Firms that trim thermoformed covers, composite mouldings, foam patterns and wooden forms need to cut edges, holes and pockets on five sides of a part in one clamping. They want one part cut while the next is loaded. They need a twin-table 5-axis gantry CNC milling machine. It is built to order for single customers, about 30 a year, so each is wired and set up for its own shop. It is a middle-priced product: buyers compare it with simpler routers and will not pay for metal-cutting stiffness.

It works two shifts indoors, in chips and fine, partly conductive dust. The head must not drop if power or air fails. A fitter must be able to reach the drives at the top. The buyer fences the area. Clamps use M12 T-nuts to DIN 508, and tools sit in ISO 30 holders.

The maker has saws, lasers, press brakes, welding, grinding, medium-sized mills and lathes, painting, printing and electrical assembly. Suppliers cast, forge, extrude, mould, cut gears and heat-treat.

| Need | Target or limit |
|---|---|
| Part on each table, worked on five sides | 1,400 x 1,400 x 550 mm |
| Work and fixture on each table | 300 kg |
| Tool direction | straight down to 110° from there, all round |
| Side force at the cutter | 250 N |
| Cut edge | within 0.3 mm |
| Rapid traverse | 30 m/min level, 15 m/min vertical |
| Spindle | at least 5 kW and 20,000 rpm |
| Tools changed without a hand | at least 6, to 50 mm across, to 3 kg with holder |
| Floor space, with cabinet and console | 6.3 x 6.2 m |
| Height | 4.2 m |
| Mass | 7.5 t |
| Supply | 380 V three-phase, 14.5 kW; air at 6 bar |

# The design

**What the brief asks of the structure**

The worst case is 250 N sideways at the cutter with the head fully down. Rapid moves load the linear drives more than cutting does. The 0.3 mm edge allows a welded frame, but not a slender ram.

**Design decisions**

1. **The tables move and the bridge stands still.** A travelling bridge would save track length. But its beam, saddle, ram and head alone weigh about 1.2 t, and it needs a synchronised drive on each side. A loaded table is about 0.89 t (590 + 300 kg) and needs one screw. The price is floor length: a 2,290 mm table with 2,000 mm of travel runs on a 4,400 mm track.

2. **Travel follows from a level tool.** The tip lies 216 mm from the tilt axis. With ±1,000 mm of travel about the table's middle, a level tool meets end faces up to 2 x (1,000 − 216) = 1,568 mm apart. X runs 4,520 mm, over both tables and on to the tool magazine.

3. **Screws on Y, rack on X.**
   - Y: a 40 mm screw on a 2,262 mm span whirls at about 1,500 rpm, taken as a plain bar fixed at one end. Lead 20 would need 1,500 rpm for 30 m/min, right at that limit; lead 40 needs 750.
   - X: a 4.6 m screw would whirl near 360 rpm, or 14 m/min at lead 40. A module 2 rack with a 30-tooth pinion has no such limit. A jack screw sets the mesh to about 0.02 mm of play.

4. **A closed beam.** The shell is 10 mm plate with a 20 mm face, 370 mm high and 320 mm deep, with eight diaphragms. With I ≈ 2.7 x 10⁸ mm⁴, the 3 kN saddle group sags it 3,000 x 4,500³ / (48 x 210,000 x 2.7 x 10⁸) ≈ 0.1 mm at mid-span. Columns are 300 x 300 x 12 tube.

5. **A 200 x 200 x 6 ram with the rails on it.** Its blocks stay on the saddle. Fully down, 250 N at the tip bends the tube about 0.05 mm. A 120 mm tube of the same wall would give about 0.25 mm, most of the tolerance.

6. **Air carries most of the ram's weight.** About 1.8 kN hangs on Z. A 63 mm cylinder with a 20 mm rod lifts 2,803 mm² x 0.6 MPa = 1.7 kN. The motor's 12 N m brake holds 12 x 2π / 0.01 = 7.5 kN, so the head stays up without air or power.

7. **A single-arm head on hollow reducers.** A fork would hold the spindle on both sides, but puts a second leg beside the work. Here only 53 mm stand beyond the tool axis on the spindle's free side; the arm's top, 194 mm above the tilt axis, reaches 95 mm. Cables and hoses pass through both reducers. The arm is cast in A356 and milled; cutting it from solid would start with a 43 kg block (270 x 166 x 356 mm).

8. **Lines roll across the tilt axis.** Twisting them through 260° in so short a head would overload them. They wind off a drum into a loop instead: 4.54 rad x 48 mm = 218 mm pays out, and the loop moves half of that. On C they twist 540° over about 1.65 m, or 327°/m, so torsion grades rated for 360°/m are needed.

9. **Tables of tube and extruded planks.** Frames are 80 x 80 x 6 tube. Eleven planks, 30 mm thick, give 21 slots at 110 mm pitch. At 660 planks a year extrusion dies pay, and no slot has to be milled. A loose riser comes with each table: a welded frame of 50 x 50 x 3 tube, 1,370 mm square, on nine legs 660 mm apart that are screwed to the slots. With its nine ground pads, tapped M12 for the fixture, it is 267 mm high and weighs about 46 kg.

10. **Ends of travel.** Switches trip first, then buffers act. A loaded table carries ½ x 890 x 0.583² = 151 J, or about 190 J with its turning screw and motor; its two buffers take 224 J.

**Axis forces**

| Axis | Needed | Available at rated motor torque, after losses |
|---|---|---|
| Y | 890 kg x 2 m/s² + 250 N = 2.0 kN | 2.7 kN: 9.55 N m, 2:1 belt, lead 40 |
| X | 305 kg x 4 m/s² + 250 N = 1.5 kN | 2.8 kN: 9.55 N m, 10:1, 60 mm pinion |
| Z, air lost | 1.8 kN + 0.4 kN + 250 N = 2.45 kN | 5.0 kN: 9.55 N m, lead 10 |
| C | 250 N x 0.216 m = 54 N m | 200 N m: 2.4 N m, 40:24 belt, 69:1 |
| B | 54 + about 4 N m for a 3 kg tool | 115 N m: 1.3 N m, 40:24 belt, 69:1 |

Speeding up the turning parts adds about 0.46 kN on Y, 0.7 kN on X and 2.0 kN on Z; each sum stays under the rated force, and the peak is three times that.

On Z, 250 N at the tip puts about 0.8 kN on each size-30 block (250 x 1,634 / 260 / 2). The C reducer's crossed-roller bearing sees 250 N x 0.52 m = 130 N m of tilting; its rating is to be confirmed.

**Making**

- Frame: S235 tube and laser-cut plate, welded and stress-relieved. Rail seats and joint faces are then ground, because the shop's mills are too short for them.
- Bearing housings, nut brackets and the Z stop: milled S235.
- Cabinet, console and covers: mostly DC01 sheet, laser-cut and bent.
- Head plate and spindle clamp: 6061, milled. Pinion: 16MnCr5, hobbed and case-hardened.
- Arm cover, chin, drum and loop guide: printed PA12, since 30 a year do not pay for moulds.
- Bought: rails, screws, motors, reducers, spindle, chiller, bellows, chains, switchgear, cylinders and lubricators.

**Cables and hoses**

Nearly all those for saddle and head rise in the right column and run through the beam. From there the X chain, the saddle, the Z chain and the inside of the ram lead them to the head. Hand holes in the beam's sloping back give access.

**Assembly**

1. Build each track with its rails, screw and motor; tie the two together and level them.
2. Lay the track bellows, lower the table frames, grind each nut spacer to the measured gap, then fit the planks.
3. Bolt on the outriggers; erect, square and dowel columns and beam; fit the X rails and rack.
4. Build saddle and ram on a bench and hang them on the X blocks.
5. Build the head on a bench, with its lines laced and greased, and dowel it under the ram.
6. Fit the X drive from the front and set its mesh.
7. Add the beam's bellows, chains, magazine, railings, guards, console, cabinet and chiller; anchor the console to the floor; wire up and test the stop circuit.

For service, the X motor, gearhead and pinion come off forwards on one plate. Three cartridge lubricators feed the main axes; the magazine's blocks are greased by hand.

**Check against the brief**

| Target | Verdict |
|---|---|
| Part size | Met in plan (1,568 mm) and, on the riser, in height up to a level tool: at the end of Z a 106 mm tool stops 51 mm above the table when upright and 267 mm when level, and would miss the foot of a part that lay on the planks. On the riser, 267 + 550 = 817 mm still passes under the raised tool at 51 + 820 = 871 mm, which leaves 54 mm for the fixture under the part; a thicker one needs a lower riser. Missed past level: at 110° the tip stops another 216 x sin 20° = 74 mm up, so undercuts at the foot need packing, for which only parts under 871 − 267 − 74 = 530 mm high leave room. For 550 mm Z must gain at least 20 mm of travel, unless the buyer, still to be asked, has no such undercuts |
| 300 kg a table | Met by the drives, with the 46 kg riser on top: Y then needs 936 kg x 2 m/s² + 250 N + 0.46 kN for its turning parts = 2.58 kN of its 2.7 kN, and has 8.1 kN at peak, and the buffers take 190 + ½ x 46 x 0.583² = 198 J of their 224 J. Table sag to be tested with both |
| Tool direction | Met by the head: B ±130°, C ±540°; past level, not at the foot of the tallest parts |
| 250 N side force | Met by the drives; reducer bearing to be confirmed |
| 0.3 mm edge | To be tested; position is read at the motors, not at the slides. C7 screws may be 0.05 mm out in 300 mm, or 0.23 mm over a 1,400 mm part, so the controller must correct them by measured tables; what reducers and belts give under 250 N has to be worked out |
| Rapid traverse | Met: 35 and 20 m/min |
| Spindle | Met: 5.5 kW, 24,000 rpm |
| Tools | Met for 8 tools to 55 mm across; clip grip on 3 kg to be tested |
| Floor space | Met as drawn: 5.8 x 5.6 m, with the X chain at its left end. Whether the light curtains fit in the 0.6 m left in length depends on the tables' stopping time, to be measured |
| Height | Met: 3.77 m |
| Mass | Met as drawn: 6.5 t, estimated, or 6.6 t with both risers. Rebuilt ledge and loading guards must stay within the 0.9 t left |
| Supply | 380 V and 6 bar met. Power not shown: with one table and the magazine idle, rated outputs add up to 14.3 kW before losses, and losses of 2% already pass 14.5 kW. So whenever the spindle runs, the controller must hold what all axis drives draw together to 5 kW, at the cost of acceleration; this cap is not in the model yet. With 75% assumed for spindle and inverter, 1.4 kW for the chiller and 0.3 kW for the 24 V supply, that makes 5.5 / 0.75 + 5 + 1.4 + 0.3 = 14.0 kW, with the outlets unused; as the 75% is a guess, the draw has to be measured and the cap set by it |
| Head holds without power or air | Met by the brake: 7.5 kN against 1.8 kN |
| Reaching the top | Missed. The walk plates are 156 mm wide, a service ledge and not a gangway to ISO 14122. The ladder's first rung is 1.22 m up, so it needs a step. The railing stands 1,100 mm above the plates, as ISO 14122 asks; one that ended level with the end panel, about 640 mm up, would be 460 mm short. Between its three lengths are gaps of 240 mm, where 120 mm is allowed. Ledge, railing and ladder must be rebuilt to ISO 14122, with toe boards, closed ends and these gaps closed; what that adds to the beam's load has to be worked out |
| One part cut while the next is loaded | Missed: tables and drives allow it, but nothing guards whoever loads |
| T-nuts and holders | Met: size 14 slots to DIN 650, ISO 30 spindle |
| Two shifts in dust | Missed at the cabinet, to be tested at the rails: bellows cover the X and Y rails, but the Z rails have only wipers, and need bellows too if grit passes them. The cabinet's fan draws air through IP54 filters, which are not dust-tight: for conductive dust a closed cooler must replace fan and filters, and its draw counts toward the 14.5 kW |
| Middle price | Not costed |

Other trade-offs: cutters wider than 55 mm are changed by hand. Standing free, the narrow console would tip at about 100 N sideways on its top edge (618 N x 195 / 1,190). Two M10 anchors through its base hold it to the floor, and it then no longer rolls; a push of 500 N pulls one of them with (500 x 1,190 − 618 x 195) / 390 = 1.2 kN. The machine has no enclosure and relies on the buyer's fence. A fence round it does not guard whoever loads one table while the other is cut. Each loading place needs a screen against the cut and a light curtain that stops its table and lets neither head nor spindle run on its side; tool changes for the left table then wait while the right one is loaded. The single safety relay stops every drive at once; a safety controller that also reads which side the head is on must take its place, so that the other table can go on cutting. The screens' places, the curtains' distances and the controller's circuit have to be worked out. The model below has neither the risers nor these loading guards nor the rebuilt ledge, railing and ladder nor the closed cabinet cooler, and is not to be released without them and the power cap, or before the Z travel is settled with the buyer.

design.py (build123d, millimetres) builds the pieces and their assembly, and ends with product, the parts list, where each made piece names the folder of its shop programs. Its other words: bodies: what moves as one, the first standing still; joins: how the copies of a body hold; joints: a tree, each at 0 in the pose drawn; holds_by: the pair that keeps a setting, or hand, or load; stops: copies that meet at the end of a range; couples: gears, screws, belts and cables; cables: drawn only; order: each copy with the way it comes from, and how far; show: about six seconds of the product at work; beside: lies by the product; slings: cloth or cord fast to two bodies; bends: pressed aside as the other moves; carries: the load of its use; yearly: how many are made in a year; spec: the ratings, loads, sizes and flows of such a product; drives: what moves each axis; tools: tool points with their payload; tolerances: datums, sizes and fits that matter, by piece. Part 1 of 8:

FILE: design.py
"""Twin-table, fixed-bridge 5-axis CNC milling machine.

x runs along the beam, y to the rear, z up; the origin lies on the floor midway between the columns.
"""
import math
from collections import defaultdict

from build123d import *


# ---------------------------------------------------------------- sizes
# Hollow sections are (width, height, wall), flats (width, thickness), plates (length, width, thickness).

# Axes
HEIGHT = 3768
Y_MID, Y_TRAVEL, Y_DRAWN = -425, 2000, 815
X_DRAWN, X_LEAST, X_MOST = 100, -2000, 2520  # over both tables and on to the magazine
Z_TRAVEL, C_RANGE, B_RANGE = 820, 540, 130
TOOL_Y, B_Z, GAUGE_Z, TOOL_LENGTH = -425, 1672, 1562, 106

# Metric threads
PITCH = {3: 0.5, 4: 0.7, 5: 0.8, 6: 1, 8: 1.25, 10: 1.5, 12: 1.75, 16: 2, 20: 2.5}
CLEAR = {3: 3.4, 4: 4.5, 5: 5.5, 6: 6.6, 8: 9, 10: 11, 12: 13.5, 16: 17.5}
CAP_HEAD = {3: (5.5, 2.5), 4: (7, 3), 5: (8.5, 4), 6: (10, 5), 8: (13, 6), 10: (16, 8), 12: (18, 10), 16: (24, 14)}  # ISO 4762: head, key
BUTTON_HEAD = {4: (7.6, 2.2, 2.5), 5: (9.5, 2.75, 3), 6: (10.5, 3.3, 4), 8: (14, 4.4, 5)}  # ISO 7380: head, height, key
SPOT = {6: 11, 8: 15}  # counterbores
WASHER = {4: (4.3, 9, 0.8), 6: (6.4, 12, 1.6), 8: (8.4, 16, 1.6)}  # ISO 7089: bore, outside, thickness
SUNK_HEAD = 13.44  # ISO 10642 M6
LEAD_IN = 0.6  # chamfer of seats and shaft ends
EDGE = 0.3  # cut edges that a hand meets are broken so far
ACCESS = 15  # in the far wall of a tube, so that a screw's head bears on the near one
VENT = 7  # lets the air out of a tube that is welded shut
GRIND = 0.5  # seats and joint faces are ground on the stress-relieved and straightened weldments, as no mill here takes their length
FRAME_DOWEL, RAM_DOWEL, HEAD_DOWEL = (12, 30), (8, 30), (6, 20)  # ISO 2338 m6; the holes are reamed together once the joint is squared

# Size-30 profile rail and block
RAIL_W, RAIL_H, RAIL_WAIST, RAIL_PITCH, RAIL_SEAT = 28, 26, 20.5, 80, 14
BLOCK_L, BLOCK_W, BLOCK_H, BLOCK_GAP, BLOCK_HOLES, BLOCK_THREAD = 97, 60, 45, 6, 40, 12
Y_RAIL, X_RAIL, Z_RAIL, MAG_RAIL = 3720, 5150, 1250, 280  # rails and rack are drawn whole, and come in butted lengths
STRIP, BEAM_STRIP = (50, 15 - GRIND), (30, 15 - GRIND)  # seats of rails and rack, which are clocked parallel to the ground edge of one rail
BLOCK_PORT = 32  # height of a block's grease port

# Ends of the linear axes. A switch trips 3 past the end of travel, when a steel dog passes its face; after 20 ms the drive brakes
# at its peak force, and stands within the run-out. Should it fail, the buffers take the 198 J of a loaded table with its riser, 81 J of X or 65 J of Z.
RUN_OUT = dict(Y=40, X=25, Z=15)
SWITCH, SWITCH_GAP, SWITCH_NUT = (12, 60), 2, (17, 4)  # thread, length; from its face to the dog; across, height
DAMPER, TABLE_DAMPER, DAMPER_STUD = (40, 35, 16), (43, 38, 18), 14  # diameter, length, stroke; one meets the saddle at each end, two each table
Z_BUFFER, Z_BUFFER_SEAT, Z_WAY = (84, 60, 30), 12, 36  # a pad round the screw, which gives 10; the hole that the screw passes
STRIKER, STRIKER_IN, BUFFER_BLOCK, BUFFER_BLOCK_Z, BUFFER_Z = (60, 100, 45), 65, (50, 30, 150), 240, 366  # in: from the rail toward the screw
TRACK_TAB, PERCH_TAB, TAB_HOLE = (40, 30, 10), (86, 30, 10), 15  # they hold the switches; hole: from the free end
SADDLE_STOP, SADDLE_STOP_Z, SADDLE_DAMPER_Y, BEAM_STOP = (54, 60, 54), 2285, -172, (60, 50, 42)
X_SWITCH, BEAM_DOG = (-200, 2128), (60, 20, 40)  # x from the C axis, height
Z_STOP, Z_STOP_SCREWS, Z_STOP_SCREW_Z, Z_SWITCH_Y, RAM_DOG = (86, 64, 80), (60, 36), 2420, -333, (40, 25, 10)

# Lubrication: a cartridge pump with its own distributor rides on each table and on the saddle
LUBRICATOR, LUBRICATOR_FOOT, LUBRICATOR_SCREWS, LUBRICATOR_PAD = (150, 100, 110), (200, 40, 4), 180, (200, 40, 10)
GREASE_LINE, GREASE_OUTLETS, GREASE_OUTLET_Z, LUBRICATOR_Y, GREASE_SLOT = 4, (10, 10), 38, -95, (70, 16)  # outlets: number, pitch
OILER, OILER_X, OILER_DIP = (30, 16), 130, 1.5  # felt, holder; how far the felt is pressed into the rack's teeth

# Servo motors: flange, body, encoder cap (diameter, length), pilot (diameter, height), bolt circle, screw, shaft (diameter, length, key)
SERVO_2KW = dict(flange=130, body=195, cap=(84, 50), pilot=(110, 5), circle=145, screw=8, shaft=(22, 55, 6))
SERVO_MAG = dict(SERVO_2KW, body=112, cap=(76, 45))
SERVO_750 = dict(flange=80, body=110, cap=(64, 25), pilot=(70, 3), circle=90, screw=5, shaft=(19, 35, 6))
SERVO_400 = dict(flange=60, body=100, cap=(50, 20), pilot=(50, 3), circle=70, screw=4, shaft=(14, 30, 5))
SERVO_FLANGE, SOCKET, PLUG = 12, (23, 10), (26, 27, 45)  # socket: thread, height; plug: diameter, axis height, length
KEY_RISE, KEY_PLAY, KEY_R, KEY_START, SET_SCREW_IN = 2.5, 0.3, 0.5, 1.5, 5
GEARHEAD_X, GEARHEAD_MAG = (100, 105), (120, 70)  # across, length
SLIP, TIGHT = -0.03, 0.02  # on a gearhead's shaft where the disc's hub slides on, and where the pinion is shrunk on
GEAR_PILOT, GEAR_SHAFT, GEAR_HOLES, GEAR_RATIO = (70, 40), (22, 85, 6), 72, 10
GEAR_COLLAR, GEAR_THREAD, END_WASHER = (30, 42), 19, (32, 4)  # a screw in the shaft's end (DIN 332 DS M8) draws the hub against the collar

# Toothed belts: pitch, width, teeth of the small and the large pulley, teeth of the belt
Y_BELT, C_BELT, B_BELT = (8, 30, 24, 48, 90), (5, 15, 24, 40, 60), (5, 15, 24, 40, 126)
PULLEY_HUB, PULLEY_RIM = 12, 1.5

# Ball screws: diameter, lead, journal, bearing pair (outside, width), nut (body, length, flange, thickness, flats, circle, screw, angles)
Y_SCREW = dict(d=40, lead=40, thread=2240, journal=30, bearing=(62, 32), end=(25, 48, 8), nut=(73, 88, 114, 17, 84, 93, 10, (30, 150, 210, 330)))
Z_SCREW = dict(d=32, lead=10, thread=1160, journal=25, bearing=(52, 30), end=(20, 40, 6), nut=(50, 90, 80, 12, 62, 65, 8, (0, 45, 135, 180, 225, 315)))
LOCK_NUT, JOURNAL_PAST, SHOULDER = 16, 20, 10
BEARING_PROUD = 0.3  # a pair stands out of its seat, so that the cover clamps its outer rings
END_FLOAT = 1  # the pair at the far end slides so far either way in its seat, so that the screw can grow

# Tracks
TRACK_X, TRACK_L, TRACK_GAUGE, TRACK_Z = 1000, 4400, 1110, 130
TRACK_TUBE, SLEEPER, CROSS_TUBE = (100, 200, 10), (150, 80, 8), (100, 100, 8)
CROSS_TUBES = 7  # in each track; the second and the last but one carry the ball screw
TRACK_W, TRACK_TOP, TRACK_END = TRACK_GAUGE + TRACK_TUBE[0], TRACK_Z + TRACK_TUBE[1], 10
SLEEPER_Y, SLEEPER_CAP = (-2550, -1100, 1030, 1700), 8
FOOT_PLATE, FOOT_STUD, SHORT_FOOT, SHORT_STUD = (150, 130, 20), 80, 75, 42
FOOT_PAD, FOOT_TOP, GUSSET_T = (100, 18), 95, 10
COVER_REACH, COVER_W, COVER_TOP, COVER_SKIRT, COVER_FRAME_Z = 2630, 1224, 444, 386, 400
COVER_PLATE, COVER_SCREWS, COVER_SCREW_Z = (1280, 77, 6), (-440, -150, 150, 440), (425, 456)  # heights of the screws at the track's end and at the table
BRACKET_LOW, BRACKET_TOP, BRACKET_TIP, BRACKET_RIM, BRACKET_T = 215, 384, 19, 20, 8
PLEAT, PLEAT_DEPTH, PLEAT_SKIN, PLEAT_FRAME = 22, 32, 2, 6
PLEAT_OPEN = 56  # a fold opens so far, and packs to 2.5
TIE_Y, TIE_TUBE, TIE_Z = (-2145, -450, 500, 1400), (180, 80, 8), 135
TIE_ANGLE, TIE_ANGLE_H, TIE_ANGLE_T, TIE_RIB_T, TIE_PAD_T, TIE_ROWS = (165, 115), 160, 10, 8, 12, 110
TIE_BOLTS, TIE_SLOT = ((60, 135), (60, 95)), 17  # from the angle's heel: along the track, along the tie
Y_AXIS_Z, Y_PAD = 295, (170, 80, 12 - GRIND)
Y_HOUSING, Y_HOUSING_FEET, Y_COVER = (90, 150, 20), (120, 22), (84, 8, 62)  # body, base, foot; screws; across, thickness, screws
Y_MOTOR_RISE, STAND, STAND_FOOT, STAND_SLOTS = 25, (150, 143, 15), (240, 70, 10), (200, 40)
NUT_BRACKET, NUT_BELOW, NUT_SPACER = (140, 50), 50, 5  # the spacer is ground to the gap that is measured with the table on its rails

# Tables
TABLE_W, TABLE_L, TABLE_TOP = 1920, 2290, 585
TABLE_TUBE, TABLE_STRIP, TABLE_RIB_Y, TABLE_BLOCK_Y, HANGER_T = (80, 80, 6), (50, 12 - GRIND), 855, 750, 5
TABLE_RIBS = 4  # rows, evenly spaced
PLANK_H, SLOT_PITCH, SLOT_COUNT = 30, 110, 21
T_SLOT = (14, 24, 6, 16)  # DIN 650 size 14, 24 deep under a lip of 14, for DIN 508 M12 nuts: neck, head, heights of floor and lip
PLANK_WALL = 8
SHOE, RISER_FOOT_T, RISER_SCREWS = (140, 100, 15), 12 - GRIND, (110, 30)

# Outriggers, pedestals and columns
COLUMN_X, COLUMN = 2250, (300, 300, 12)
PEDESTAL_Y, PEDESTAL_L, PEDESTAL_SEAM, BASE_T = 25, 640, 2, 10
PEDESTAL_INFILL = 170  # a welded strip, as the halves' inner legs must pass the brake's ram
BASE_Z, BASE_TOP, PEDESTAL_TOP, JOINT_T = 55, 378, 755, 20 - GRIND
WING = ((2250, 320), (2077, 637))  # its root at the pedestal, its corner
WING_FOOT_X, PEDESTAL_FOOT_X = 1980, 2315
BASE_PAD, BASE_FLANGE_T, BASE_BOLT_Y, BASE_BOLT_PITCH = (70, 180, 15), 12, 672, 62
BASE_WINDOW, BASE_DUCT, BASE_GUSSET_H = (1100, 190), 200, 90
COLUMN_BOLTS, COLUMN_BOLT_Y, COLUMN_WINDOW = (-128, -45, 45, 128), 295, 240
COLUMN_GUSSET_X, COLUMN_GUSSET, REAR_GUSSET_H, TOP_GUSSET = 100, 110, 330, 60
COLUMN_TOP, CAP_PLATE_T, COLUMN_DUCT = 2010 + GRIND, 12 - GRIND, 120
KNEE, KNEE_W, KNEE_T = (810, 620), 180, 10
BEAM_BOLT_U, BEAM_BOLT_Y, BEAM_DOWEL_Y, BEAM_PAD = (-185, 185, 560, 950), 118, 60, (70, 290, 20 - GRIND)  # inward from the column's middle
HATCH, HATCH_Z, HATCH_SCREWS, HATCH_HOLE = (170, 170, 2), 1467, 140, 86
SETTER_X, SETTER_Z, SETTER_PLATE, SETTER_SCREWS, SETTER_TUBE, SETTER_L = 2326, 565, (96, 100, 10), (24, 78), (50, 50, 5), 215
SETTER_HOLE, SETTER_CAP_T = (18, 25), 3  # for the tool setter's cable: diameter, from the arm's tip
# The tool setter stands on the line along which the upright spindle travels; a tool trips it 20 before the end of Z
SETTER_BODY, SETTER_FOOT, SETTER_FOOT_SCREWS, SETTER_OUTLET = (28, 50), (56, 30, 6), 42, 24  # outlet: height of its cable
SETTER_PAD, SETTER_STEM, SETTER_H = (20, 8), (10, 20), 66  # diameter, thickness; diameter, height of its lower end
FLAP, FLAP_Z, FLAP_LIP, FLAP_T = (350, 70, 60), 610, 25, 3

# Beam
BEAM_LEFT, BEAM_RIGHT, BEAM_Z, BEAM_TOP = -2660, 2990, 2030, 2400
BEAM_FRONT, BEAM_BACK, BEAM_RIDGE_Y, BEAM_KNEE_Z, BEAM_T, BEAM_FACE_T = -145, 175, 24, 2211, 10, 20
BEAM_L, BEAM_MID = BEAM_RIGHT - BEAM_LEFT, (BEAM_LEFT + BEAM_RIGHT) / 2
DIAPHRAGM_X, DIAPHRAGM_T, DUCT = (-2400, -1900, -1300, -450, 450, 1300, 1900, 2400), 10, (0, 2150, 130)  # duct: y, z, diameter
X_RAIL_Z, X_RAIL_MID = (2075, 2365), (X_LEAST + X_MOST) / 2
EYE_X, EYE_Y, EYE_BOSS = (-1690, 1960), -100, (50, 40, 20)
MODULE, PINION_TEETH, RACK_TEETH, RACK, RACK_SCREW_TEETH, RACK_STRIP = 2, 30, 760, (24, 24), 20, BEAM_STRIP
PINION_HUB, PINION_BACKLASH = (44, 22), 0.1
MESH_IN = 0.25  # the jack screw lifts the pinion so far into the rack, which leaves 0.02 of play
X_COVER_Z, X_COVER_H, X_COVER_END, X_COVER_FRAME = 2234, 444, 12, 3
X_PLEAT_DEPTH, X_PLEAT_OPEN = 46, 84  # the right cover's 57 folds pack to 149 with their frames
CHAIN_W, CHAIN_H, CHAIN_WALL, CHAIN_EARS, EAR_IN, EAR_T = 70, 46, 1.5, 90, 12, 6
X_CHAIN_Y, X_CHAIN_R, X_CHAIN_LOOP, X_CHAIN_FIXED, X_CHAIN_MOVING = -35, 138, -1574, -260, -45
BEAM_OUTLET, BEAM_OUTLET_Y, HOSE_WAY = (-195, 80), -40, (200, 2085, 36)  # x, diameter; y; x, z, diameter
BEAM_HATCH_X, HAND_HOLE = (-100, 870, 1600, 2150), 120  # a hand hole in the sloping back of each bay that the cables pass
RECEIVER, RECEIVER_X, RECEIVER_DROP = (206, 660), -300, 135  # 20 litres, under the walk plate; drop: from its feet to its axis
RECEIVER_PAD, RECEIVER_LUG_T, RECEIVER_SCREWS = (50, 80, 12), 5, (720, 50)

# Saddle; x is measured from the C axis from here to the end of the head
SADDLE, SADDLE_Z = (560, 436, 32 - 2 * GRIND), X_COVER_Z
SADDLE_BACK = BEAM_FRONT - BEAM_STRIP[1] - BLOCK_H
SADDLE_FRONT = SADDLE_BACK - SADDLE[2]
X_BLOCK_X, Z_RAIL_X, Z_BLOCK_Z = 220, 75, (2140, 2400)
X_MOTOR_X, X_MOTOR_Z = 205, 2175
GEAR_PLATE, GEAR_PLATE_SCREWS, GEAR_PLATE_SET = (136, 170, 12), (114, 148), 1.5  # it shifts so far either way to set the mesh
JACK, JACK_Z, JACK_SCREWS, JACK_OUT = (50, 16, 16), 2075, 34, 7  # out: from the saddle's face to the jack screw
TAB_X, TAB_Z, TAB_T = 268, 190, 2
DOG, DOG_X, DOG_Z, DOG_SCREWS = (32, 70, 3), 225, 2027, 16
DECK_Z, DECK_T, DECK_BACK, DECK_SCREWS = 2472, 10, 16, (-245, -75, 75, 245)
TOWER, TOWER_X, TOWER_TOP, TOWER_RIB = (80, 100, 4), 162, 2915, (72, 80, 4)
TOWER_HOLE = (24, 30)  # diameter, height above the deck
PERCH_Z, PERCH, PERCH_Y = BEAM_TOP + 2 * X_CHAIN_R, (80, 444, 15), -198
CYLINDER_X, CYLINDER_Y, CYLINDER = -156, -375, dict(across=75, length=1001, holes=56.5, collar=(45, 27), rod=20, out=67, thread=32)
CYLINDER_SPARE = 30  # its stroke passes each end of Z so far, so that the buffers stop the ram before the piston meets a cap
Z_CHAIN_X, Z_CHAIN_FRONT, Z_CHAIN_R, Z_CHAIN_MOVING, Z_CHAIN_FIXED = 185, -383, 228, 3420, 2505
CHAIN_BOX, CHAIN_BOX_Z, CHAIN_BOX_H = (120, 60, 3), 2447, 90
Z_NUT_Z, Z_NUT_BRACKET, Z_NUT_SCREWS = 2330, (104, 67, 90), (84, 60)

# Ram
RAM_TUBE, RAM_Y, RAM_Z, RAM_TOP, RAM_STRIP = (200, 200, 6), -405, 2018, 3490, (40, 25 - GRIND)
RAM_BACK = RAM_Y + RAM_TUBE[1] / 2
RAM_FOOT, RAM_FOOT_Y, RAM_FOOT_SCREWS = (270, 270, 20 - GRIND), -410, 122
RAM_LID_T, RAM_LID_BACK = 15, -200
Z_MOTOR_PLAY = 1  # round its pilot in the welded lid; the motor is clocked true to the ball screw before it is tightened
RAM_COVER_W, RAM_COVER_FRONT, RAM_COVER_T = 220, -520, 2
RAM_COVER_LEFT = 165  # this leg must pass the brake's ram
CAP_FOOT_Y, CAP_BROW_Y, CAP_T, CAP_SCREWS, CAP_SCREW_Y = -453, -415, 1.5, 140, -485
RAM_PAD, RAM_PAD_Y, RAM_PAD_Z, RAM_PAD_SCREWS = (50, 80, 8), -430, (2130, 3403), 44
RAM_INLET, RAM_LID_HOLE = (-358, 3375, 50), (-390, 40)  # y, z, diameter; y, diameter
Z_RAIL_MID, Z_SCREW_Y, Z_SHOULDER_Z = 2680, -270, 3345
Z_HOUSING, Z_HOUSING_SCREWS, Z_HOUSING_SEAT, Z_COVER, Z_PAD = (86, 61), (70, 22), 49, (60, 6, 44), (90, 40, 5 - GRIND)
COUPLING, COUPLING_SCREWS = (56, 75), (15, 63)
CHAIN_BRACKET, CHAIN_BRACKET_T = (138, 84, 55), 3
ROD_BRACKET, ROD_PAD, ROD_NUT = (80, 77, 76, 8), (-390, 2570), 8  # reach, drop, width, thickness; y and z of its pad; height of the upper nut

# Head
C_PLATE_T, C_STANDOFF, C_STANDOFFS, C_MOTOR_PLATE_T = 15, 60, (58, (45, 98)), 6  # standoffs: x, y from the C axis
C_BELT_SET, B_BELT_SET = 3, 0.75  # how far each motor shifts either way to tension its belt
C_PLATE_Z = RAM_Z - RAM_FOOT[2] - C_PLATE_T
# Hollow cycloidal reducer, size 140; its seat is z = 0 and its output looks to +z
REDUCER = dict(flange=(140, 11), circle=127, body=114, back=32, front=21, out=25, output=90, out_circle=70, shaft=44, bore=36, end=(54, 45), in_circle=45)
REDUCER_RATIO, SLEEVE, SLEEVE_COLLAR, SPIGOT = 69, (34, 30, 104), (46, 3), 3
SLEEVE_PIN, SLEEVE_PIN_AT, SLEEVE_PIN_IN, SLEEVE_HOLE = (3, 8), (0, 19.5), 5.5, 3.2  # a dowel in the spindle's saddle turns the B sleeve by its collar
ARM_LEFT, ARM_LEG, ARM_RIGHT, ARM_W, ARM_THROAT = -95, 85, 175, 166, 60
ARM_TOP, ARM_UNDER, ARM_END, ARM_END_R = 282, 194, -74, 58  # heights from the B axis; the lower end is flat between two round corners
HEAD_SEAT, COVER_SEAT = 7, 8  # floors of counterbores
HEAD_PLATE, HEAD_PLATE_X, HEAD_PLATE_PLAY, HEAD_BOSS = (240, 149, 14), 32, 0.2, 104  # it lies flush in the arm's top
BAY_W, ARM_ROOM_W, ARM_WALL, ARM_FLOOR, ARM_ROOF, ARM_CORNER, ARM_POCKET_R = 120, 108, 14, 6, 4, 11, 70.5
B_OUTPUT_X, B_MOTOR_X, B_MOTOR_Y, B_MOTOR_WALL, ARM_WINDOW = 80, 134, 19, 8, (-31, 234, 36)  # window: y, z, diameter
ARM_COVER, ARM_COVER_TOP, ARM_COVER_IN, ARM_COVER_TAPER, ARM_COVER_T = 50, 272, 4, 11, 3  # in: from the arm's outline to the cover's rim; taper: degrees
COVER_SCREWS_Y, COVER_SCREWS_Z, COVER_BOSS = 61, (60, 225), 13
CHIN_SEAM, CHIN_LIP, CHIN_SCREW = 0.4, 12, (71, -32)  # the chin closes the arm under the B axis; screw: y, z
HEAD_SCREWS_X, HEAD_SCREWS_Y, HEAD_DOWEL_X, HEAD_DOWEL_IN = (-76, -48, 60, 110), 67, 142, 10
CABLE_CLAMP, CABLE_CLAMP_AT, CABLE_CLAMP_FOOT = (29, 12), (88, -34, 232), 16  # bore, width; its middle; from there to its screw
CABLE_SWEEP = ((0, 0, 254), (0, -20, 234), (20, -34, 220), (49, -34, 220), (76, -34, 232))  # the lines' bends from the C bore to that clamp
LINE_CIRCLE, POWER_CABLE, POWER_DROP_X, FEED_DROP_X = 9, 11, 164, 173  # the lines lie round the valves' feed; where two of them turn down behind the window
SPINDLE_PLUG, SPINDLE_PLUG_AT, SPINDLE_PLUG_PITCH = (30, 36, 24), (ARM_WINDOW[0], 157), 8  # on the belt room's floor
SPINDLE_PLUG_LUG, SPINDLE_PLUG_SCREWS = (20, 2.5), 18  # reach, thickness
# The spindle's lines cross B under the cover, as a band of two flat-laced layers that winds off a drum into a rolling loop
LOOP_X, LOOP_R, LOOP_LOW, BAND = 190, (42, 48), 95, (12, 28)  # the band's floor; radii of its layers; lowest height of the loop's centre; thickness, width
LOOP_START, LOOP_TIE_Z, LOOP_FLOOR, LOOP_WALL = (175, 78), 86, 3, (2, 30)  # start: x, z about which the band turns up out of the belt room; wall: thickness, height
DRUM_TIE, DRUM_NOSE, DRUM_GAP = -B_RANGE - 5, 15, 60  # degrees: the tie from the rear at B = 0; from there to the gap through which the lines come out; that gap
DRUM_HUB, DRUM_FIT, DRUM_PLAY, DRUM_MOUTH = (51, 15, 10), 0.3, 1.5, 52  # hub: across, corner radius, length on the sleeve; play: round the flange
GUIDE_R, GUIDE_IN, GUIDE_WALL_END, GUIDE_WALL_TOP, GUIDE_WINDOW = 55, 11, 155, 210, (19, 30)  # in: from the arm's outline; end: degrees; window: width, lower edge
GUIDE_SCREWS_Y, GUIDE_SCREWS_Z, GUIDE_FOOT, GUIDE_PLAY = 66.5, (42, 200), 10, 1  # play: round the cover's bosses
CABLE_TIE, CABLE_TIE_HEAD, CABLE_TIE_SLOT, CABLE_TIE_BITE = (4.8, 1.2), (5, 7, 6), 5.5, 0.2  # bite: how far it is drawn into the hoses
# name: diameter, layer, distance from the band's floor, degrees round the sleeve's bore
SPINDLE_LINES = {"release": (6, 1, 3, 130), "signals": (6, 1, 9, 94), "water in": (8, 1, 16, 50), "water out": (8, 1, 24, 0), "U": (4, 0, 4, 170), "V": (4, 0, 8, 195),
                 "W": (4, 0, 12, 220), "PE": (4, 0, 16, 245), "sealing air": (4, 0, 21, 320), "blow-off": (4, 0, 25, 270)}
# name: place in the bundle, x at which it turns down behind the window, x and z at which it meets its layer
LINE_FAN = {"release": (5, 180, 178, 125), "signals": (4, 183, 183, 174), "water in": (3, 183, 169, 172), "water out": (1, 156, 159, 185)}
VALVE_X, VALVE_Z, VALVE_KNOB, VALVE_OUT = (105, 132), 132, 18, 58  # needle valves for the blow-off and for the spindle's sealing air
VALVE_THREAD, VALVE_PORTS, AIR_HOSE = 12, 5.4, 4  # M12x1; pitch of inlet and outlet
# The blow-off nozzle hangs under the spindle's clamp; its jet passes the collet nut and meets the cutter 15 above the tip
NOZZLE_X, NOZZLE_THREAD, NOZZLE_PIPE = 68, (10, 8), (6, 3)  # M10x1, length; outside, bore
NOZZLE_DROP, NOZZLE_BEND, NOZZLE_AIM, NOZZLE_TIP = 55, 15, 35, 25  # straight, radius, degrees, straight
SPINDLE_D, SPINDLE_TOP, SPINDLE_NOSE, SPINDLE_RELEASE = 90, 172, (56, 20), (106, 69)  # release: the air cylinder on its top
SPINDLE_SPIGOT = (29.9, 12)  # its outlet, which places it in the clamp
OUTLET_CIRCLE, SLEEVE_CIRCLE, SLEEVE_MOUTH = 10, 11, 1  # radii on which its lines leave that outlet and the sleeve; the sleeve's chamfer there
CLAMP_W, CLAMP_H, CLAMP_RING, CLAMP_EAR, CLAMP_SLIT, CLAMP_SCREWS, CLAMP_SEAT = 120, 100, 7, 14, 2, (105, 70), 62
CLAMP_CHAMFER = (22, 26)  # where it leaves the side and the back
TAPER, HOLDER_D, HOLDER_GROOVE = (31.75, 17.75, 48), 50, (44, 10, 10)  # ISO 30 taper; groove: diameter, depth of its middle, width

# Tool magazine
MAG_X, MAG_Y, MAG_R, MAG_PLACES, MAG_GAUGE_Z = 2690, -345, 170, 8, 1030  # tool circle and number of places
MAG_STROKE = MAG_Y - TOOL_Y
MAG_ARM, MAG_ARM_Y, MAG_ARM_Z, MAG_PAD, MAG_SCREWS = (60, 60, 4), -30, 1230, (190, 90, 15), (150, 56)
MAG_BEAM, MAG_BEAM_X, MAG_BEAM_Z, MAG_BEAM_Y, MAG_STRIP = (60, 70, 5), 2845, 1170, (-435, 140), (30, 12)
MAG_END, MAG_END_Y, MAG_GUSSET = (250, 125, 15), -25, 105
MAG_BLOCK_Y, MAG_CARRIAGE, MAG_SHELF_Z, MAG_SHELF_T, MAG_SHELF_X = (-305, -206), (280, 110, 20), 1112, 12, 2615
MAG_CARRIAGE_Y, MAG_RAIL_Y, MAG_LUG, MAG_LUG_Y = -297, -295, (75, 50, 12), -93
MAG_SHELF_W, MAG_RIB, MAG_DUCT, MAG_DUCT_X = 184, (120, 90), 36, 2690
MAG_CYLINDER = dict(d=30, length=150, nose=(22, 20), rod=10, pitch=1.25)  # ISO 6432, bore 25
ROD_JOINT = dict(d=24, length=35, socket=9, stud=15)  # it floats between that rod and the carriage
ABSORBER, ABSORBER_AT, ABSORBER_OUT = (12, 60), (2814, 1220), 20  # thread, length; x, z; how far it stands out of its lug
ABSORBER_LUG, MAG_FINGER, MAG_FINGER_Y = (80, 30, 10), (40, 25, 10), -260
SENSOR_ARM, SENSOR_ARM_Z, SENSOR_ARM_T = ((0, -82), (-30, -82), (-137, -108), (-131, -137), (0, -96)), 1136, 5  # from the disc's axis
PULL_STUD_TOP = 72
DISC, DISC_Z, HUB, HUB_SCREWS, HUB_SET_SCREW, CLIP_T, CLIP_SCREWS = (256, 12), 1025, (80, 44, 12, 45), 62, 28, 10, (114, 24)
GUARD_R, GUARD_H, GUARD_T, GUARD_OPEN, GUARD_LID_T, GUARD_SCREWS = 200, 182, 1.5, 30, 3, (104, 104)  # it passes cutters up to 55 across; wider ones are changed by hand
GUARD_HOLE, GUARD_ROWS, GUARD_ROW_PITCH, GUARD_HOLE_STEP, GUARD_BAND = 15, 8, 17, 12, 20  # step: degrees; the band at the top is plain

# Railings, ladder, side guards and button post
RAILING_TUBE, RAILING_X, RAILING_W, RAILING_Y = (40, 40, 2), (-1480, 0, 1480), 1240, 380
RAILING_Z, RAILING_MID, RAILING_TOP, RAILING_FLANGE, RAILING_SCREWS = 2080, 2643, 3203, (100, 60, 10), 72  # top: 1100 above the walk plates
RAILING_PAD_T, WALK, WALK_T, WALK_SEAM = 12, (1398, 156, 32), 3, 2  # a walk plate, bent to a channel, lies on the arms of each railing
PANEL_X, PANEL_W, PANEL_Z, PANEL_TOP, PANEL_FLANGE_Z = -2580, 300, 2050, 2745, (2080, 2170)
LIGHT_TUBE, LADDER_W, LADDER_Y, LADDER_Z, LADDER_L, RUNG_PITCH, STAY_Z = (30, 30, 2), 236, 280, 1190, 810, 250, (1215, 1880)
RIB_TUBE, RIB_X, RIB_Z, RIB_TOP, RIB_R, GUARD_BAR, GUARD_MID_ANGLE = (25, 25, 2), 2050, 245, 565, 200, (20, 2), 35
FRONT_GUARD, REAR_GUARD = (-3100, 445, 6, (-2560, -1550, -1000)), (765, 490, 4, (900, 1700))  # first rib, pitch, ribs, pads
GUARD_RAIL = (30, 60, 3)
GUARD_PAD, GUARD_PLATE_T, GUARD_BOLTS = (50, 130, 15), 8, 90
POST_TUBE, POST_BAR_L, POST_BAR_SCREWS, POST_Z, POST_Y, POST_RISE, POST_TOP = (45, 45, 3), 900, 840, 107, -3262, 140, 975
POST_PLATE, POST_BRACE, POST_BOX, POST_BUTTONS, POST_WEB = (240, 45, 8), 75, (135, 135, 50), ((-30, -25), (30, -25), (0, 30)), 175  # two starts, emergency stop
POST_FOOT, POST_FOOT_Y, POST_BOLTS, POST_BOX_T, POST_BOSS, POST_BOSSES = (90, 70, 8), -3085, 200, 3, 12, 100
POST_PAD, POST_ANCHORS, POST_INLET = (50, 50, 15), 68, (12, 140)  # holes for two floor anchors, and under the arm for the cable

# Console
CONSOLE_X, CONSOLE_Y, CONSOLE_W, CONSOLE_T = 2540, -2900, 320, 2
CONSOLE_BASE, CONSOLE_BASE_Y, CASTOR_H, CASTORS, CONSOLE_FEET = (460, 510, 20), 93, 55, (380, 320), (390, 456)
CONSOLE_ANCHORS = 390  # holes for two M10 floor anchors, which draw the base down on its feet
APRON, PORT, PORT_AT = ((-33, 829), (-33, 775), (0, 775)), (54, 64, 2), (190, 665)
CONSOLE_BACK, CONSOLE_DUCT = ((205, CASTOR_H + CONSOLE_BASE[2]), (245, 772), (415, 1063)), 60
DESK, DESK_R, DESK_SLOPE, DESK_NOSE, DESK_FACE_T = (380, 550, 55), 30, 39, (-3, 795), 4
PANEL, PANEL_AT, PANEL_SCREWS, PANEL_WINDOW = (300, 224, 8), (160, 390), (284, 208), (268, 196)
BUTTON_HOLE, BUTTONS = 22.5, dict(stop=((-112, -76),), blue=((-70, -76), (110, -76)), green=((-32, -76), (110, -30)), black=((20, -76), (66, -76)))

# Cabinet and chiller
CABINET_X, CABINET_Y, CABINET, CABINET_Z, CABINET_T, LID_T = 2545, 980, (400, 800, 1270), 90, 1.5, 3
JAMB, DOOR_GAP, DOOR_T, SKID, HINGE_SCREWS, HANDLE_SCREWS = 36, 3, 2, (50, 90, 3), (30, 30), 90
SILL_LAP, SILL_H, STILE, STILE_OUT, MULLION = 20, 50, (20, 3), 15, (40, 8)  # sills, stiles and mullion frame each door from behind
SEAL, SEAL_IN, SEAL_ROOM, LAP_W, STIFFENER_L, STIFFENER_AT = (9, 3), 5, 2, 18, 1100, 290  # the seal is squeezed by a third; in, at: from the jamb
LOCK_BARREL, LOCK_SPINDLE, LOCK_CAM = 19, (12, 8), (26, 18, 4)  # spindle: diameter, square; cam: reach, width, thickness
MAIN_SWITCH, MAIN_SWITCH_PLATE, MAIN_SWITCH_AT, MAIN_SWITCH_SCREWS = (80, 80, 75), (88, 88, 6), (110, 1000), 68  # in the rear wall
HINGE_AXIS, HINGE_NECK, HINGE_H, HINGE_PIN, DOOR_SWING = (-15, -6), (32, 36), (30, 70), 5, 110  # radii of the neck; heights of neck and base
HINGE_PITCH, HANDLE, HANDLE_IN, CABINET_EYES = 720, (28, 124, 10), 30, (270, 720)
RECESS, RECESS_Z, GLAND_PLATE_T = (360, 156, 45), 265, 4
GLANDS, OUTLETS = ((-5, 12), (42, 12), (89, 12), (5, -40), (52, -40), (99, -40), (140, -14)), ((-120, -12), (-55, -12))
BACKPLATE, BACKPLATE_Z, BACKPLATE_T, CABINET_DUCT = (680, 940, 32), 870, 5, (0, -60, 140)
# Ways through the foam of the cable entry: radius, angle, diameter
ENTRY = {"trunk": (0, 0, 41), "disc": (27, 105, 9), "advance": (27, 75, 6), "return": (27, 135, 6), "magazine signals": (27, 45, 5), "balance": (27, 270, 8), "setter": (27, 200, 4),
         "pressure switch": (27, 0, 4), "Y1": (50, 100, 9), "Y2": (50, 130, 9), "Y1 switches": (50, 160, 4), "Y2 switches": (50, 190, 4), "console": (50, 220, 9), "post": (50, 250, 6),
         "stop": (50, 280, 6), "earth": (50, 310, 6), "mains": (50, 0, 20), "air": (50, 40, 10), "chiller": (50, 70, 8)}
TIE_RAIL, TIE_RAIL_AT = (25, 25, 2), (88, 400)  # the cables are tied to it; x, z
# name: (width, height, depth), places (y, z) on the back plate
GEAR = {"Servo drive": ((70, 170, 160), [(-270 + 90 * k, 560) for k in range(7)]),
        "Spindle inverter": ((140, 240, 170), [(-240, 870)]), "CNC controller": ((110, 200, 120), [(-80, 870)]),
        "Power supply": ((60, 130, 115), [(270, 870)]), "Main breaker": ((80, 130, 80), [(-270, 1180)]),
        "Mains filter": ((70, 180, 70), [(-160, 1180)]), "Contactor": ((55, 90, 95), [(-50, 1180), (30, 1180)]),
        "Safety relay": ((45, 100, 110), [(120, 1180)]), "Valve island": ((90, 110, 70), [(250, 1180)]),
        "Branch breakers": ((54, 90, 75), [(174, 1180)]), "Earth block": ((120, 40, 30), [(110, 735)]),
        "Drive breakers": ((270, 80, 75), [(150, 1035)]), "Braking resistor": ((30, 160, 60), [(15, 860), (200, 860)])}
BOARD, BOARD_AT, BOARD_HOLES, BOARD_STANDOFF = (100, 80, 1.6), (110, 870), (90, 70), 10
BOARD_TERMINALS, BOARD_EDGE = (5, 15), 33  # columns and their pitch; from the middle to each row
FAN, FAN_HOLE, FAN_SCREWS, FAN_X, FAN_Z = (150, 150, 10), 120, 132, 60, (250, 1200)  # in the rear wall: inlet and outlet
AIR_UNIT, AIR_UNIT_AT, AIR_UNIT_SCREWS = (150, 60, 50), (50, 780), 100  # on the rear wall: width, height, depth; x, z
AIR_BOWL, AIR_KNOB = (44, 100), (40, 30)  # diameter, length
CHILLER, CHILLER_X, CHILLER_Y, CHILLER_Z, GRILLE = (380, 490, 660), 2440, 1800, 70, (340, 440, 2)

# Fittings for cables
EARTH_STUD, DOOR_EARTH, FRAME_EARTH = (6, 12), (70, 735), (65, 300)  # from a door's jamb or the column's middle; height
GROMMETS = {"Hose": (HOSE_WAY[2], BEAM_T), "Console": (CONSOLE_DUCT, CONSOLE_BASE[2]), "Beam": (BEAM_OUTLET[1], BEAM_T),
            "Ram": (RAM_INLET[2], RAM_TUBE[2]), "Magazine": (MAG_DUCT, MAG_ARM[2]), "Setter": (SETTER_HOLE[0], SETTER_TUBE[2])}  # hole, wall


# ---------------------------------------------------------------- features
X, Y, Z = Vector(1, 0, 0), Vector(0, 1, 0), Vector(0, 0, 1)
LOW = (Align.CENTER, Align.CENTER, Align.MIN)
BOTH = (-1, 1)


def at(x=0, y=0, z=0, up=Z, along=None):
    """The place whose z axis points up and whose x axis points along."""
    return Plane((x, y, z), along or (Y if abs(up.X) > 0.9 else X), up).location


def stand(point, a, b, t=0):
    """The place whose x and y axes point along a and b, with point in the middle of a thickness t."""
    return at(*(Vector(*point) - a.cross(b) * (t / 2)), a.cross(b), a)


def polar(r, degrees):
    return r * math.cos(math.radians(degrees)), r * math.sin(math.radians(degrees))


def grid(dx, dy, z=0, x=0, y=0):
    return [(x + i * dx / 2, y + j * dy / 2, z) for i in BOTH for j in BOTH]


def ring(circle, count, z=0, start=0):
    return [(*polar(circle / 2, start + 360 * k / count), z) for k in range(count)]


def row(count, pitch, middle=0):
    return [middle + (k - (count - 1) / 2) * pitch for k in range(count)]


def drill(d, points, depth, into=Z):
    with Locations(*[at(*p, into) for p in points]):
        Cylinder(d / 2, depth, align=LOW, mode=Mode.SUBTRACT)


def tap(m, points, depth, into=Z, pitch=None):
    """Blind threads, drilled three pitches deeper."""
    pitch = pitch or PITCH[m]
    drill(m, points, depth, into)
    drill(round(m - pitch + 0.01, 1), points, depth + 3 * pitch, into)


def lead_in(d, point, into=-Z):
    with Locations(at(*point, into)):
        Cone(d / 2 + LEAD_IN, d / 2, LEAD_IN, align=LOW, mode=Mode.SUBTRACT)


def break_edges(piece, edge, ways=(Z, -Z)):
    """Chamfers the outlines of the faces that lie farthest along these ways; without edge, the piece stays as it is cut."""
    if edge:
        chamfer([e for way in ways for face in piece.faces().group_by(Axis((0, 0, 0), way))[-1] for e in face.outer_wire().edges()], edge)


def stub(d, z0, z1):
    """A shaft or spigot whose end at z1 is chamfered."""
    spin([(0, z0), (d / 2, z0), (d / 2, z1 - math.copysign(LEAD_IN, z1 - z0)), (d / 2 - LEAD_IN, z1), (0, z1)])


def block(x0, x1, y0, y1, z0, z1, mode=Mode.ADD):
    with Locations(((x0 + x1) / 2, (y0 + y1) / 2, (z0 + z1) / 2)):
        Box(abs(x1 - x0), abs(y1 - y0), abs(z1 - z0), mode=mode)


def boss(d, z0, z1, mode=Mode.ADD):
    with Locations((0, 0, min(z0, z1))):
        Cylinder(d / 2, abs(z1 - z0), align=LOW, mode=mode)


def slab(size, r=0, x=0, y=0, z=0, mode=Mode.ADD):
    """A plate that lies on z, with corners of radius r."""
    with BuildSketch(Plane.XY.offset(z)) as outline:
        with Locations((x, y)):
            RectangleRounded(size[0], size[1], r) if r else Rectangle(size[0], size[1])
    extrude(outline.sketch, amount=size[2], mode=mode)


def prism(corners, height, plane=Plane.XY, r=0, mode=Mode.ADD):
    with BuildSketch(plane) as outline:
        Polygon(*corners, align=None)
        if r:
            fillet(outline.vertices(), r)
    extrude(outline.sketch, amount=height, dir=plane.z_dir, mode=mode)


def spin(corners, mode=Mode.ADD):
    """The outline (radius, z) turned about z."""
    with BuildSketch(Plane.XZ) as outline:
        Polygon(*corners, align=None)
    revolve(outline.sketch, Axis.Z, mode=mode)


def hexagon(across, z0, z1, mode=Mode.ADD):
    with BuildSketch(Plane.XY.offset(z0)) as outline:
        RegularPolygon(across / 2, 6, major_radius=False)
    extrude(outline.sketch, amount=z1 - z0, mode=mode)


def hollow_section(size, plane):
    w, h, wall = size
    with BuildSketch(plane) as section:
        RectangleRounded(w, h, 2 * wall)
        RectangleRounded(w - 2 * wall, h - 2 * wall, wall, mode=Mode.SUBTRACT)
    return section.sketch


def tube(size, length, start=0, end=0):
    """A hollow section along x from 0 to length; a mitre moves the cut by its tangent times y."""
    extrude(hollow_section(size, Plane.YZ.offset(-size[0])), amount=length + 2 * size[0])
    split(bisect_by=Plane((0, 0, 0), z_dir=polar(1, -start) + (0,)), keep=Keep.TOP)
    split(bisect_by=Plane((length, 0, 0), z_dir=polar(1, -end) + (0,)), keep=Keep.BOTTOM)


def vent(size, x):
    drill(VENT, [(x, 0, -size[1] / 2)], size[2])


def bolt_ways(size, xs):
    """For M8 screws that are put in from +z."""
    drill(CLEAR[8], [(x, 0, -size[1] / 2) for x in xs], size[2])
    drill(ACCESS, [(x, 0, size[1] / 2) for x in xs], size[2], -Z)


def headings(line):
    return [(Vector(*b) - Vector(*a)).normalized() for a, b in zip(line, line[1:])]


def beside(line, t):
    """The line that runs t to the left of line."""
    ways = headings(line)
    lefts = [(Z.cross(a), Z.cross(b)) for a, b in zip([ways[0], *ways], [*ways, ways[-1]])]
    return [tuple(Vector(*p) + (a + b) * (t / (1 + a.dot(b))))[:2] for p, (a, b) in zip(line, lefts)]


def bend_radius(t):
    return t * (1.5 if t >= 6 else 1)


def fold(line, t, height, r=None):
    """Sheet that stands on line, its thickness to the left, bent with inside radius r."""
    points, inner, ways, r = list(line), beside(line, t), headings(line), r or bend_radius(t)
    with BuildSketch() as section:
        Polygon(*points, *inner[::-1], align=None)
        for k, (a, b) in enumerate(zip(ways, ways[1:]), 1):
            for corner, convex in ((points[k], a.cross(b).Z > 0), (inner[k], a.cross(b).Z < 0)):
                fillet(section.vertices().sort_by_distance(corner)[0], r + t * convex)
    extrude(section.sketch, amount=height, dir=Z)


def gusset(length, height, t=GUSSET_T, nose=12):
    prism([(0, 0), (length, 0), (length, nose), (nose, height), (0, height)], t)


def key(shaft, z0, z1, mode=Mode.ADD):
    """A parallel key toward +x, or with Mode.SUBTRACT its way in a hub."""
    reach = shaft[0] / 2 + KEY_RISE + KEY_PLAY * (mode == Mode.SUBTRACT)
    slab((reach, shaft[2], z1 - z0), KEY_R, reach / 2, 0, z0, mode)


def rail_holes(length, middle=0):
    return row(int((length - 30) // RAIL_PITCH) + 1, RAIL_PITCH, middle)


def bolt_square(motor):
    return round(motor["circle"] / math.sqrt(2), 1)


def belt_radii(belt):
    return [n * belt[0] / (2 * math.pi) for n in belt[2:4]]


def belt_span(belt):
    """The centre distance at which the belt closes."""
    small, large = belt_radii(belt)
    span = belt[0] * belt[4] / 3
    for _ in range(20):
        lean = math.asin((large - small) / span)
        span = (belt[0] * belt[4] - small * (math.pi - 2 * lean) - large * (math.pi + 2 * lean)) / (2 * math.cos(lean))
    return span


# Sizes that follow from the others
RAIL_Z = TRACK_TOP + STRIP[1]
TABLE_UNDER = TABLE_TOP - PLANK_H - TABLE_STRIP[1] - TABLE_TUBE[1]
RISER_Z = RAIL_Z + BLOCK_H + SHOE[2]
HANGER_Y = TABLE_RIB_Y - TABLE_TUBE[0] / 2
TABLE_BEAM_X = (-TRACK_GAUGE / 2, 0, TRACK_GAUGE / 2)
TABLE_EDGE_X = (TABLE_W - TABLE_TUBE[0]) / 2
STRIP_X = (-TABLE_EDGE_X, *TABLE_BEAM_X, TABLE_EDGE_X)
PLANK_Y = row((SLOT_COUNT + 1) // 2, 2 * SLOT_PITCH)
Y_PAD_Z = TRACK_Z + CROSS_TUBE[1] + Y_PAD[2]
Y_HOUSING_L, Z_HOUSING_L = [screw["bearing"][1] + SHOULDER - BEARING_PROUD for screw in (Y_SCREW, Z_SCREW)]
Y_SEAT = Y_SCREW["thread"] / 2 - SHOULDER + Y_HOUSING_L / 2  # from mid-travel to the middle of a bearing housing
Y_MOTOR_X = math.sqrt(belt_span(Y_BELT) ** 2 - Y_MOTOR_RISE ** 2)
B_MOTOR_Z = math.sqrt(belt_span(B_BELT) ** 2 - B_MOTOR_Y ** 2)
BASE_X = TRACK_X + TRACK_W / 2 + BASE_PAD[2] + BASE_FLANGE_T
COLUMN_Z = PEDESTAL_TOP + JOINT_T
COLUMN_L = COLUMN_TOP - CAP_PLATE_T - COLUMN_Z
TOOTH = MODULE * math.pi
RACK_L, RACK_Z = RACK_TEETH * TOOTH, X_MOTOR_Z + MODULE * PINION_TEETH / 2 - MESH_IN
RACK_MID = X_DRAWN + X_MOTOR_X + 27 * TOOTH
RACK_SCREWS, RACK_SCREW_UP = row(RACK_TEETH // RACK_SCREW_TEETH, RACK_SCREW_TEETH * TOOTH), 13
Z_SEATS = [Z_SHOULDER_Z - SHOULDER + Z_HOUSING_L / 2, Z_SHOULDER_Z - Z_SCREW["thread"] + SHOULDER - Z_HOUSING_L / 2]
RAILING_POSTS = row(3, (RAILING_W - RAILING_TUBE[0]) / 2)
RAILING_SEATS = [(x + u, RAILING_Z) for x in RAILING_X for u in RAILING_POSTS] + [(PANEL_X, z) for z in PANEL_FLANGE_Z]
RAM_PADS = [(s, RAM_PAD_Y, z) for s in BOTH for z in RAM_PAD_Z] + [(-1, *ROD_PAD)]
RAM_FOOT_HOLES = grid(2 * RAM_FOOT_SCREWS, 2 * RAM_FOOT_SCREWS) + grid(80, 2 * RAM_FOOT_SCREWS)
HEAD_SCREWS = [(x, s * HEAD_SCREWS_Y) for x in HEAD_SCREWS_X for s in BOTH]

COVER_SCREWS_B = [(s * COVER_SCREWS_Y, z) for z in COVER_SCREWS_Z for s in BOTH]
GUIDE_SCREWS = [(s * GUIDE_SCREWS_Y, z) for z in GUIDE_SCREWS_Z for s in BOTH]
SPINDLE_PLUG_HOLES = [((SPINDLE_PLUG[0] + SPINDLE_PLUG_LUG[0]) / 2, z) for z in row(2, SPINDLE_PLUG_SCREWS)]
POLES = dict(zip(("U", "V", "W", "PE"), row(4, -SPINDLE_PLUG_PITCH)))
DRUM_R, SLEEVE_END = LOOP_R[0] - AIR_HOSE / 2, B_OUTPUT_X + SLEEVE[2] - LOOP_X
DRUM_TIE_AT, GUIDE_TIE_AT = (DRUM_R - LOOP_WALL[0] - CABLE_TIE_BITE, 0), (-DRUM_R - BAND[0] - LOOP_WALL[0] - CABLE_TIE_BITE, LOOP_TIE_Z)
CHIN_SCREWS = [(s * CHIN_SCREW[0], CHIN_SCREW[1]) for s in BOTH]
STANDOFFS = [(s * C_STANDOFFS[0], y) for s in BOTH for y in C_STANDOFFS[1]]
TIE_X = TRACK_X - TRACK_W / 2 - TIE_PAD_T
TIE_HEEL, TIE_MID, FOOT_Z = TIE_TUBE[0] / 2 + TIE_PAD_T, TIE_Z + TIE_TUBE[1], TRACK_Z - SLEEPER[1]
Y_STRIKE = Y_TRAVEL / 2 + TABLE_BLOCK_Y + STRIKER[1] / 2  # from mid-travel to a striker's face at the end of travel
X_OVERRUN = RUN_OUT["X"] + DAMPER[2]
Y_STOP_X, TRACK_TAB_Z = (TRACK_GAUGE - TRACK_TUBE[0] - BUFFER_BLOCK[0]) / 2, TRACK_TOP - 2 * TRACK_TUBE[2] - TRACK_TAB[2]
TAIL_IN = BEARING_PROUD + END_FLOAT
Z_STOP_TOP = Z_SHOULDER_Z - SHOULDER - Z_BUFFER[2] - Z_TRAVEL - RUN_OUT["Z"]
Z_SWITCH_Z = PERCH_Z - PERCH_TAB[0] + TAB_HOLE
Z_BUFFER_SCREWS = grid(Z_COVER[2], Z_COVER[2])[::3]
OILER_Z = RACK_Z - MODULE + OILER_DIP - OILER[0] / 2
GREASE_Y = SADDLE_BACK + BLOCK_H - BLOCK_PORT
COLUMN_DOWELS, RAM_DOWELS = [(0, s * COLUMN_BOLT_Y, 0) for s in BOTH], [(s * RAM_FOOT_SCREWS, 0, 0) for s in BOTH]
HEAD_DOWELS = [(HEAD_DOWEL_X, s * HEAD_SCREWS_Y, 0) for s in BOTH]
SETTER_HOLES = [(x, z, 0) for x in row(4, SETTER_SCREWS[0]) for z in row(2, SETTER_SCREWS[1])]
SETTER_ROOT, SETTER_SEAT = PEDESTAL_Y - PEDESTAL_L / 2 - SETTER_PLATE[2], SETTER_Z + SETTER_TUBE[1] / 2
SETTER_HOLE_Y = SETTER_ROOT - SETTER_L + SETTER_HOLE[1]
POCKET_SENSOR = polar(MAG_R, 180 + 360 / MAG_PLACES)
COVER_SCREW_UP = [z - COVER_TOP for z in COVER_SCREW_Z]
STAND_Y = 5  # from the bearing housing's middle to that of the motor stand's foot
BASE_FLOOR = BASE_Z + BASE_T
WING_LINE = [(x - COLUMN_X, -y) for x, y in ((BASE_X, WING[1][1]), WING[1], WING[0])]
PEDESTAL_LINE = [(-COLUMN[0] / 2, -PEDESTAL_INFILL / 2), (-COLUMN[0] / 2, -PEDESTAL_L / 2), (COLUMN[0] / 2, -PEDESTAL_L / 2), (COLUMN[0] / 2, -PEDESTAL_SEAM / 2)]
COLUMN_HOLES = [(x, s * COLUMN_BOLT_Y, 0) for x in COLUMN_BOLTS for s in BOTH]
BEAM_H, BEAM_SHELL_L, BEAM_SHELL_X = BEAM_TOP - BEAM_Z, BEAM_L - 2 * BEAM_T, BEAM_LEFT + BEAM_T
BEAM_LINE = [(BEAM_FRONT + BEAM_FACE_T, 0), (BEAM_BACK, 0), (BEAM_BACK, BEAM_KNEE_Z - BEAM_Z), (BEAM_RIDGE_Y, BEAM_H), (BEAM_FRONT + BEAM_FACE_T, BEAM_H)]
SLOPE_MID, SLOPE_OUT = [(a + b) / 2 for a, b in zip(*BEAM_LINE[2:4])], headings(BEAM_LINE)[2].cross(Z)
X_BLOCKS = [(s * X_BLOCK_X, z) for z in X_RAIL_Z for s in BOTH]
Z_BLOCKS = [(s * Z_RAIL_X, z) for s in BOTH for z in Z_BLOCK_Z]
DECK_TOP, RAM_L, RAM_LID_TOP = DECK_Z + DECK_T, RAM_TOP - RAM_Z, RAM_TOP + RAM_LID_T
CAP_H = HEIGHT - RAM_LID_TOP
CAP_LINE = [(RAM_LID_BACK, CAP_H), (CAP_BROW_Y, CAP_H)]
ROD_Z, ROD_BRACKET_Y = PERCH_Z + PERCH[2] - CYLINDER["out"] - ROD_NUT, ROD_PAD[0] + ROD_BRACKET[2] / 2
C_MOTOR_Y = belt_span(C_BELT)
OUTLET_X = SPINDLE_D / 2 + SPINDLE_SPIGOT[1] - 4
B_SEAT_X = B_OUTPUT_X + REDUCER["out"]
B_FLOOR_X, B_WALL_X = B_SEAT_X - REDUCER["flange"][1], B_MOTOR_X + B_MOTOR_WALL
ARM_SIDE, BAY_Z, B_MOTOR_BORE = (ARM_W - ARM_ROOM_W) / 2, ARM_UNDER + ARM_FLOOR, math.ceil(SERVO_400["pilot"][0] + 2 * B_BELT_SET)
HEAD_PLATE_Z = ARM_TOP - HEAD_PLATE[2]
HEAD_BOSS_H = C_PLATE_Z - REDUCER["out"] - B_Z - HEAD_PLATE_Z
MAG_FACE_X = MAG_BEAM_X - MAG_STRIP[1] - BLOCK_H - MAG_CARRIAGE[2]
MAG_CYLINDER_X = MAG_FACE_X + MAG_CARRIAGE[2] / 2
MAG_ARM_X = COLUMN_X + COLUMN[0] / 2 + 2 * MAG_PAD[2]
RAILING_BACK = BEAM_BACK + RAILING_PAD_T + RAILING_FLANGE[2]
WALK_Y, RECEIVER_Z = RAILING_BACK + 5 + WALK[1] / 2, RAILING_Z + RAILING_TUBE[0] / 2 - RECEIVER_PAD[2] - RECEIVER_DROP
GUARD_X = TRACK_X + TRACK_W / 2 + GUARD_PAD[2]
RIB_START = GUARD_X + GUARD_PLATE_T + GUARD_RAIL[1]
POST_BAR_Y = Y_MID - TRACK_L / 2 - POST_PAD[2] - POST_TUBE[0] / 2
POST_ROOT = POST_BAR_Y - POST_TUBE[0] / 2 - POST_PLATE[2]
CONSOLE_FLOOR = CASTOR_H + CONSOLE_BASE[2]
CONSOLE_FRONT_H = DESK_NOSE[1] + CONSOLE_T - CONSOLE_FLOOR
CABINET_WALL_H = CABINET[2] - 2 * LID_T
DOOR = ((CABINET[1] - 2 * JAMB - 3 * DOOR_GAP) / 2, CABINET_WALL_H - 2 * JAMB - 2 * DOOR_GAP, DOOR_T)
STILE_L = CABINET_WALL_H - 2 * SILL_H
MAG_ROD_L = MAG_LUG_Y + MAG_LUG[2] - MAG_CARRIAGE_Y - MAG_CARRIAGE[0] / 2 - ROD_JOINT["length"] + ROD_JOINT["socket"]
COVER_LENGTHS = [COVER_REACH - HANGER_Y + s * Y_DRAWN for s in (1, -1)]
X_COVER_LENGTHS = [X_DRAWN - SADDLE[0] / 2 - BEAM_LEFT, BEAM_RIGHT - X_DRAWN - SADDLE[0] / 2]
COVER_LONGEST = COVER_REACH - HANGER_Y + Y_TRAVEL / 2 + RUN_OUT["Y"] + TABLE_DAMPER[2]
X_COVER_LONGEST = [reach + X_OVERRUN - SADDLE[0] / 2 for reach in (X_MOST - BEAM_LEFT, BEAM_RIGHT - X_LEAST)]
X_CHAIN = (X_CHAIN_R, X_CHAIN_FIXED - X_CHAIN_LOOP, X_CHAIN_MOVING - X_CHAIN_LOOP)
Z_CHAIN = (Z_CHAIN_R, HEIGHT - Z_CHAIN_R - Z_CHAIN_MOVING, HEIGHT - Z_CHAIN_R - Z_CHAIN_FIXED)


# ---------------------------------------------------------------- bought parts
def shank(m, length, top=0):
    lead = min(0.12 * m, 0.6)
    return [(0, -length), (m / 2 - lead, -length), (m / 2, lead - length), (m / 2, top)]


def make_cap_screw(m, length):
    head, socket = CAP_HEAD[m]
    with BuildPart() as screw:
        spin(shank(m, length) + [(head / 2, 0), (head / 2, 0.9 * m), (head / 2 - 0.09 * m, m), (0, m)])
        hexagon(socket, 0.45 * m, m, Mode.SUBTRACT)
    return screw.part


def make_button_screw(m, length):
    head, height, socket = BUTTON_HEAD[m]
    with BuildPart() as screw:
        spin(shank(m, length) + [(head / 2, 0), (head / 2, 0.15 * height), (0.4 * head, 0.65 * height), (0.65 * socket, height), (0, height)])
        hexagon(socket, 0.4 * height, height, Mode.SUBTRACT)
    return screw.part


def make_plank_screw():
    with BuildPart() as screw:
        spin(shank(6, 16, 3 - SUNK_HEAD / 2) + [(SUNK_HEAD / 2, 0), (0, 0)])
        hexagon(4, -2.6, 0, Mode.SUBTRACT)
    return screw.part


def make_set_screw():
    with BuildPart() as screw:
        spin(shank(6, 6) + [(0, 0)])
        hexagon(3, -2.8, 0, Mode.SUBTRACT)
    return screw.part


def make_nut(m, across, height):
    with BuildPart() as nut:
        hexagon(across, 0, height)
        boss(m, 0, height, Mode.SUBTRACT)
    return nut.part
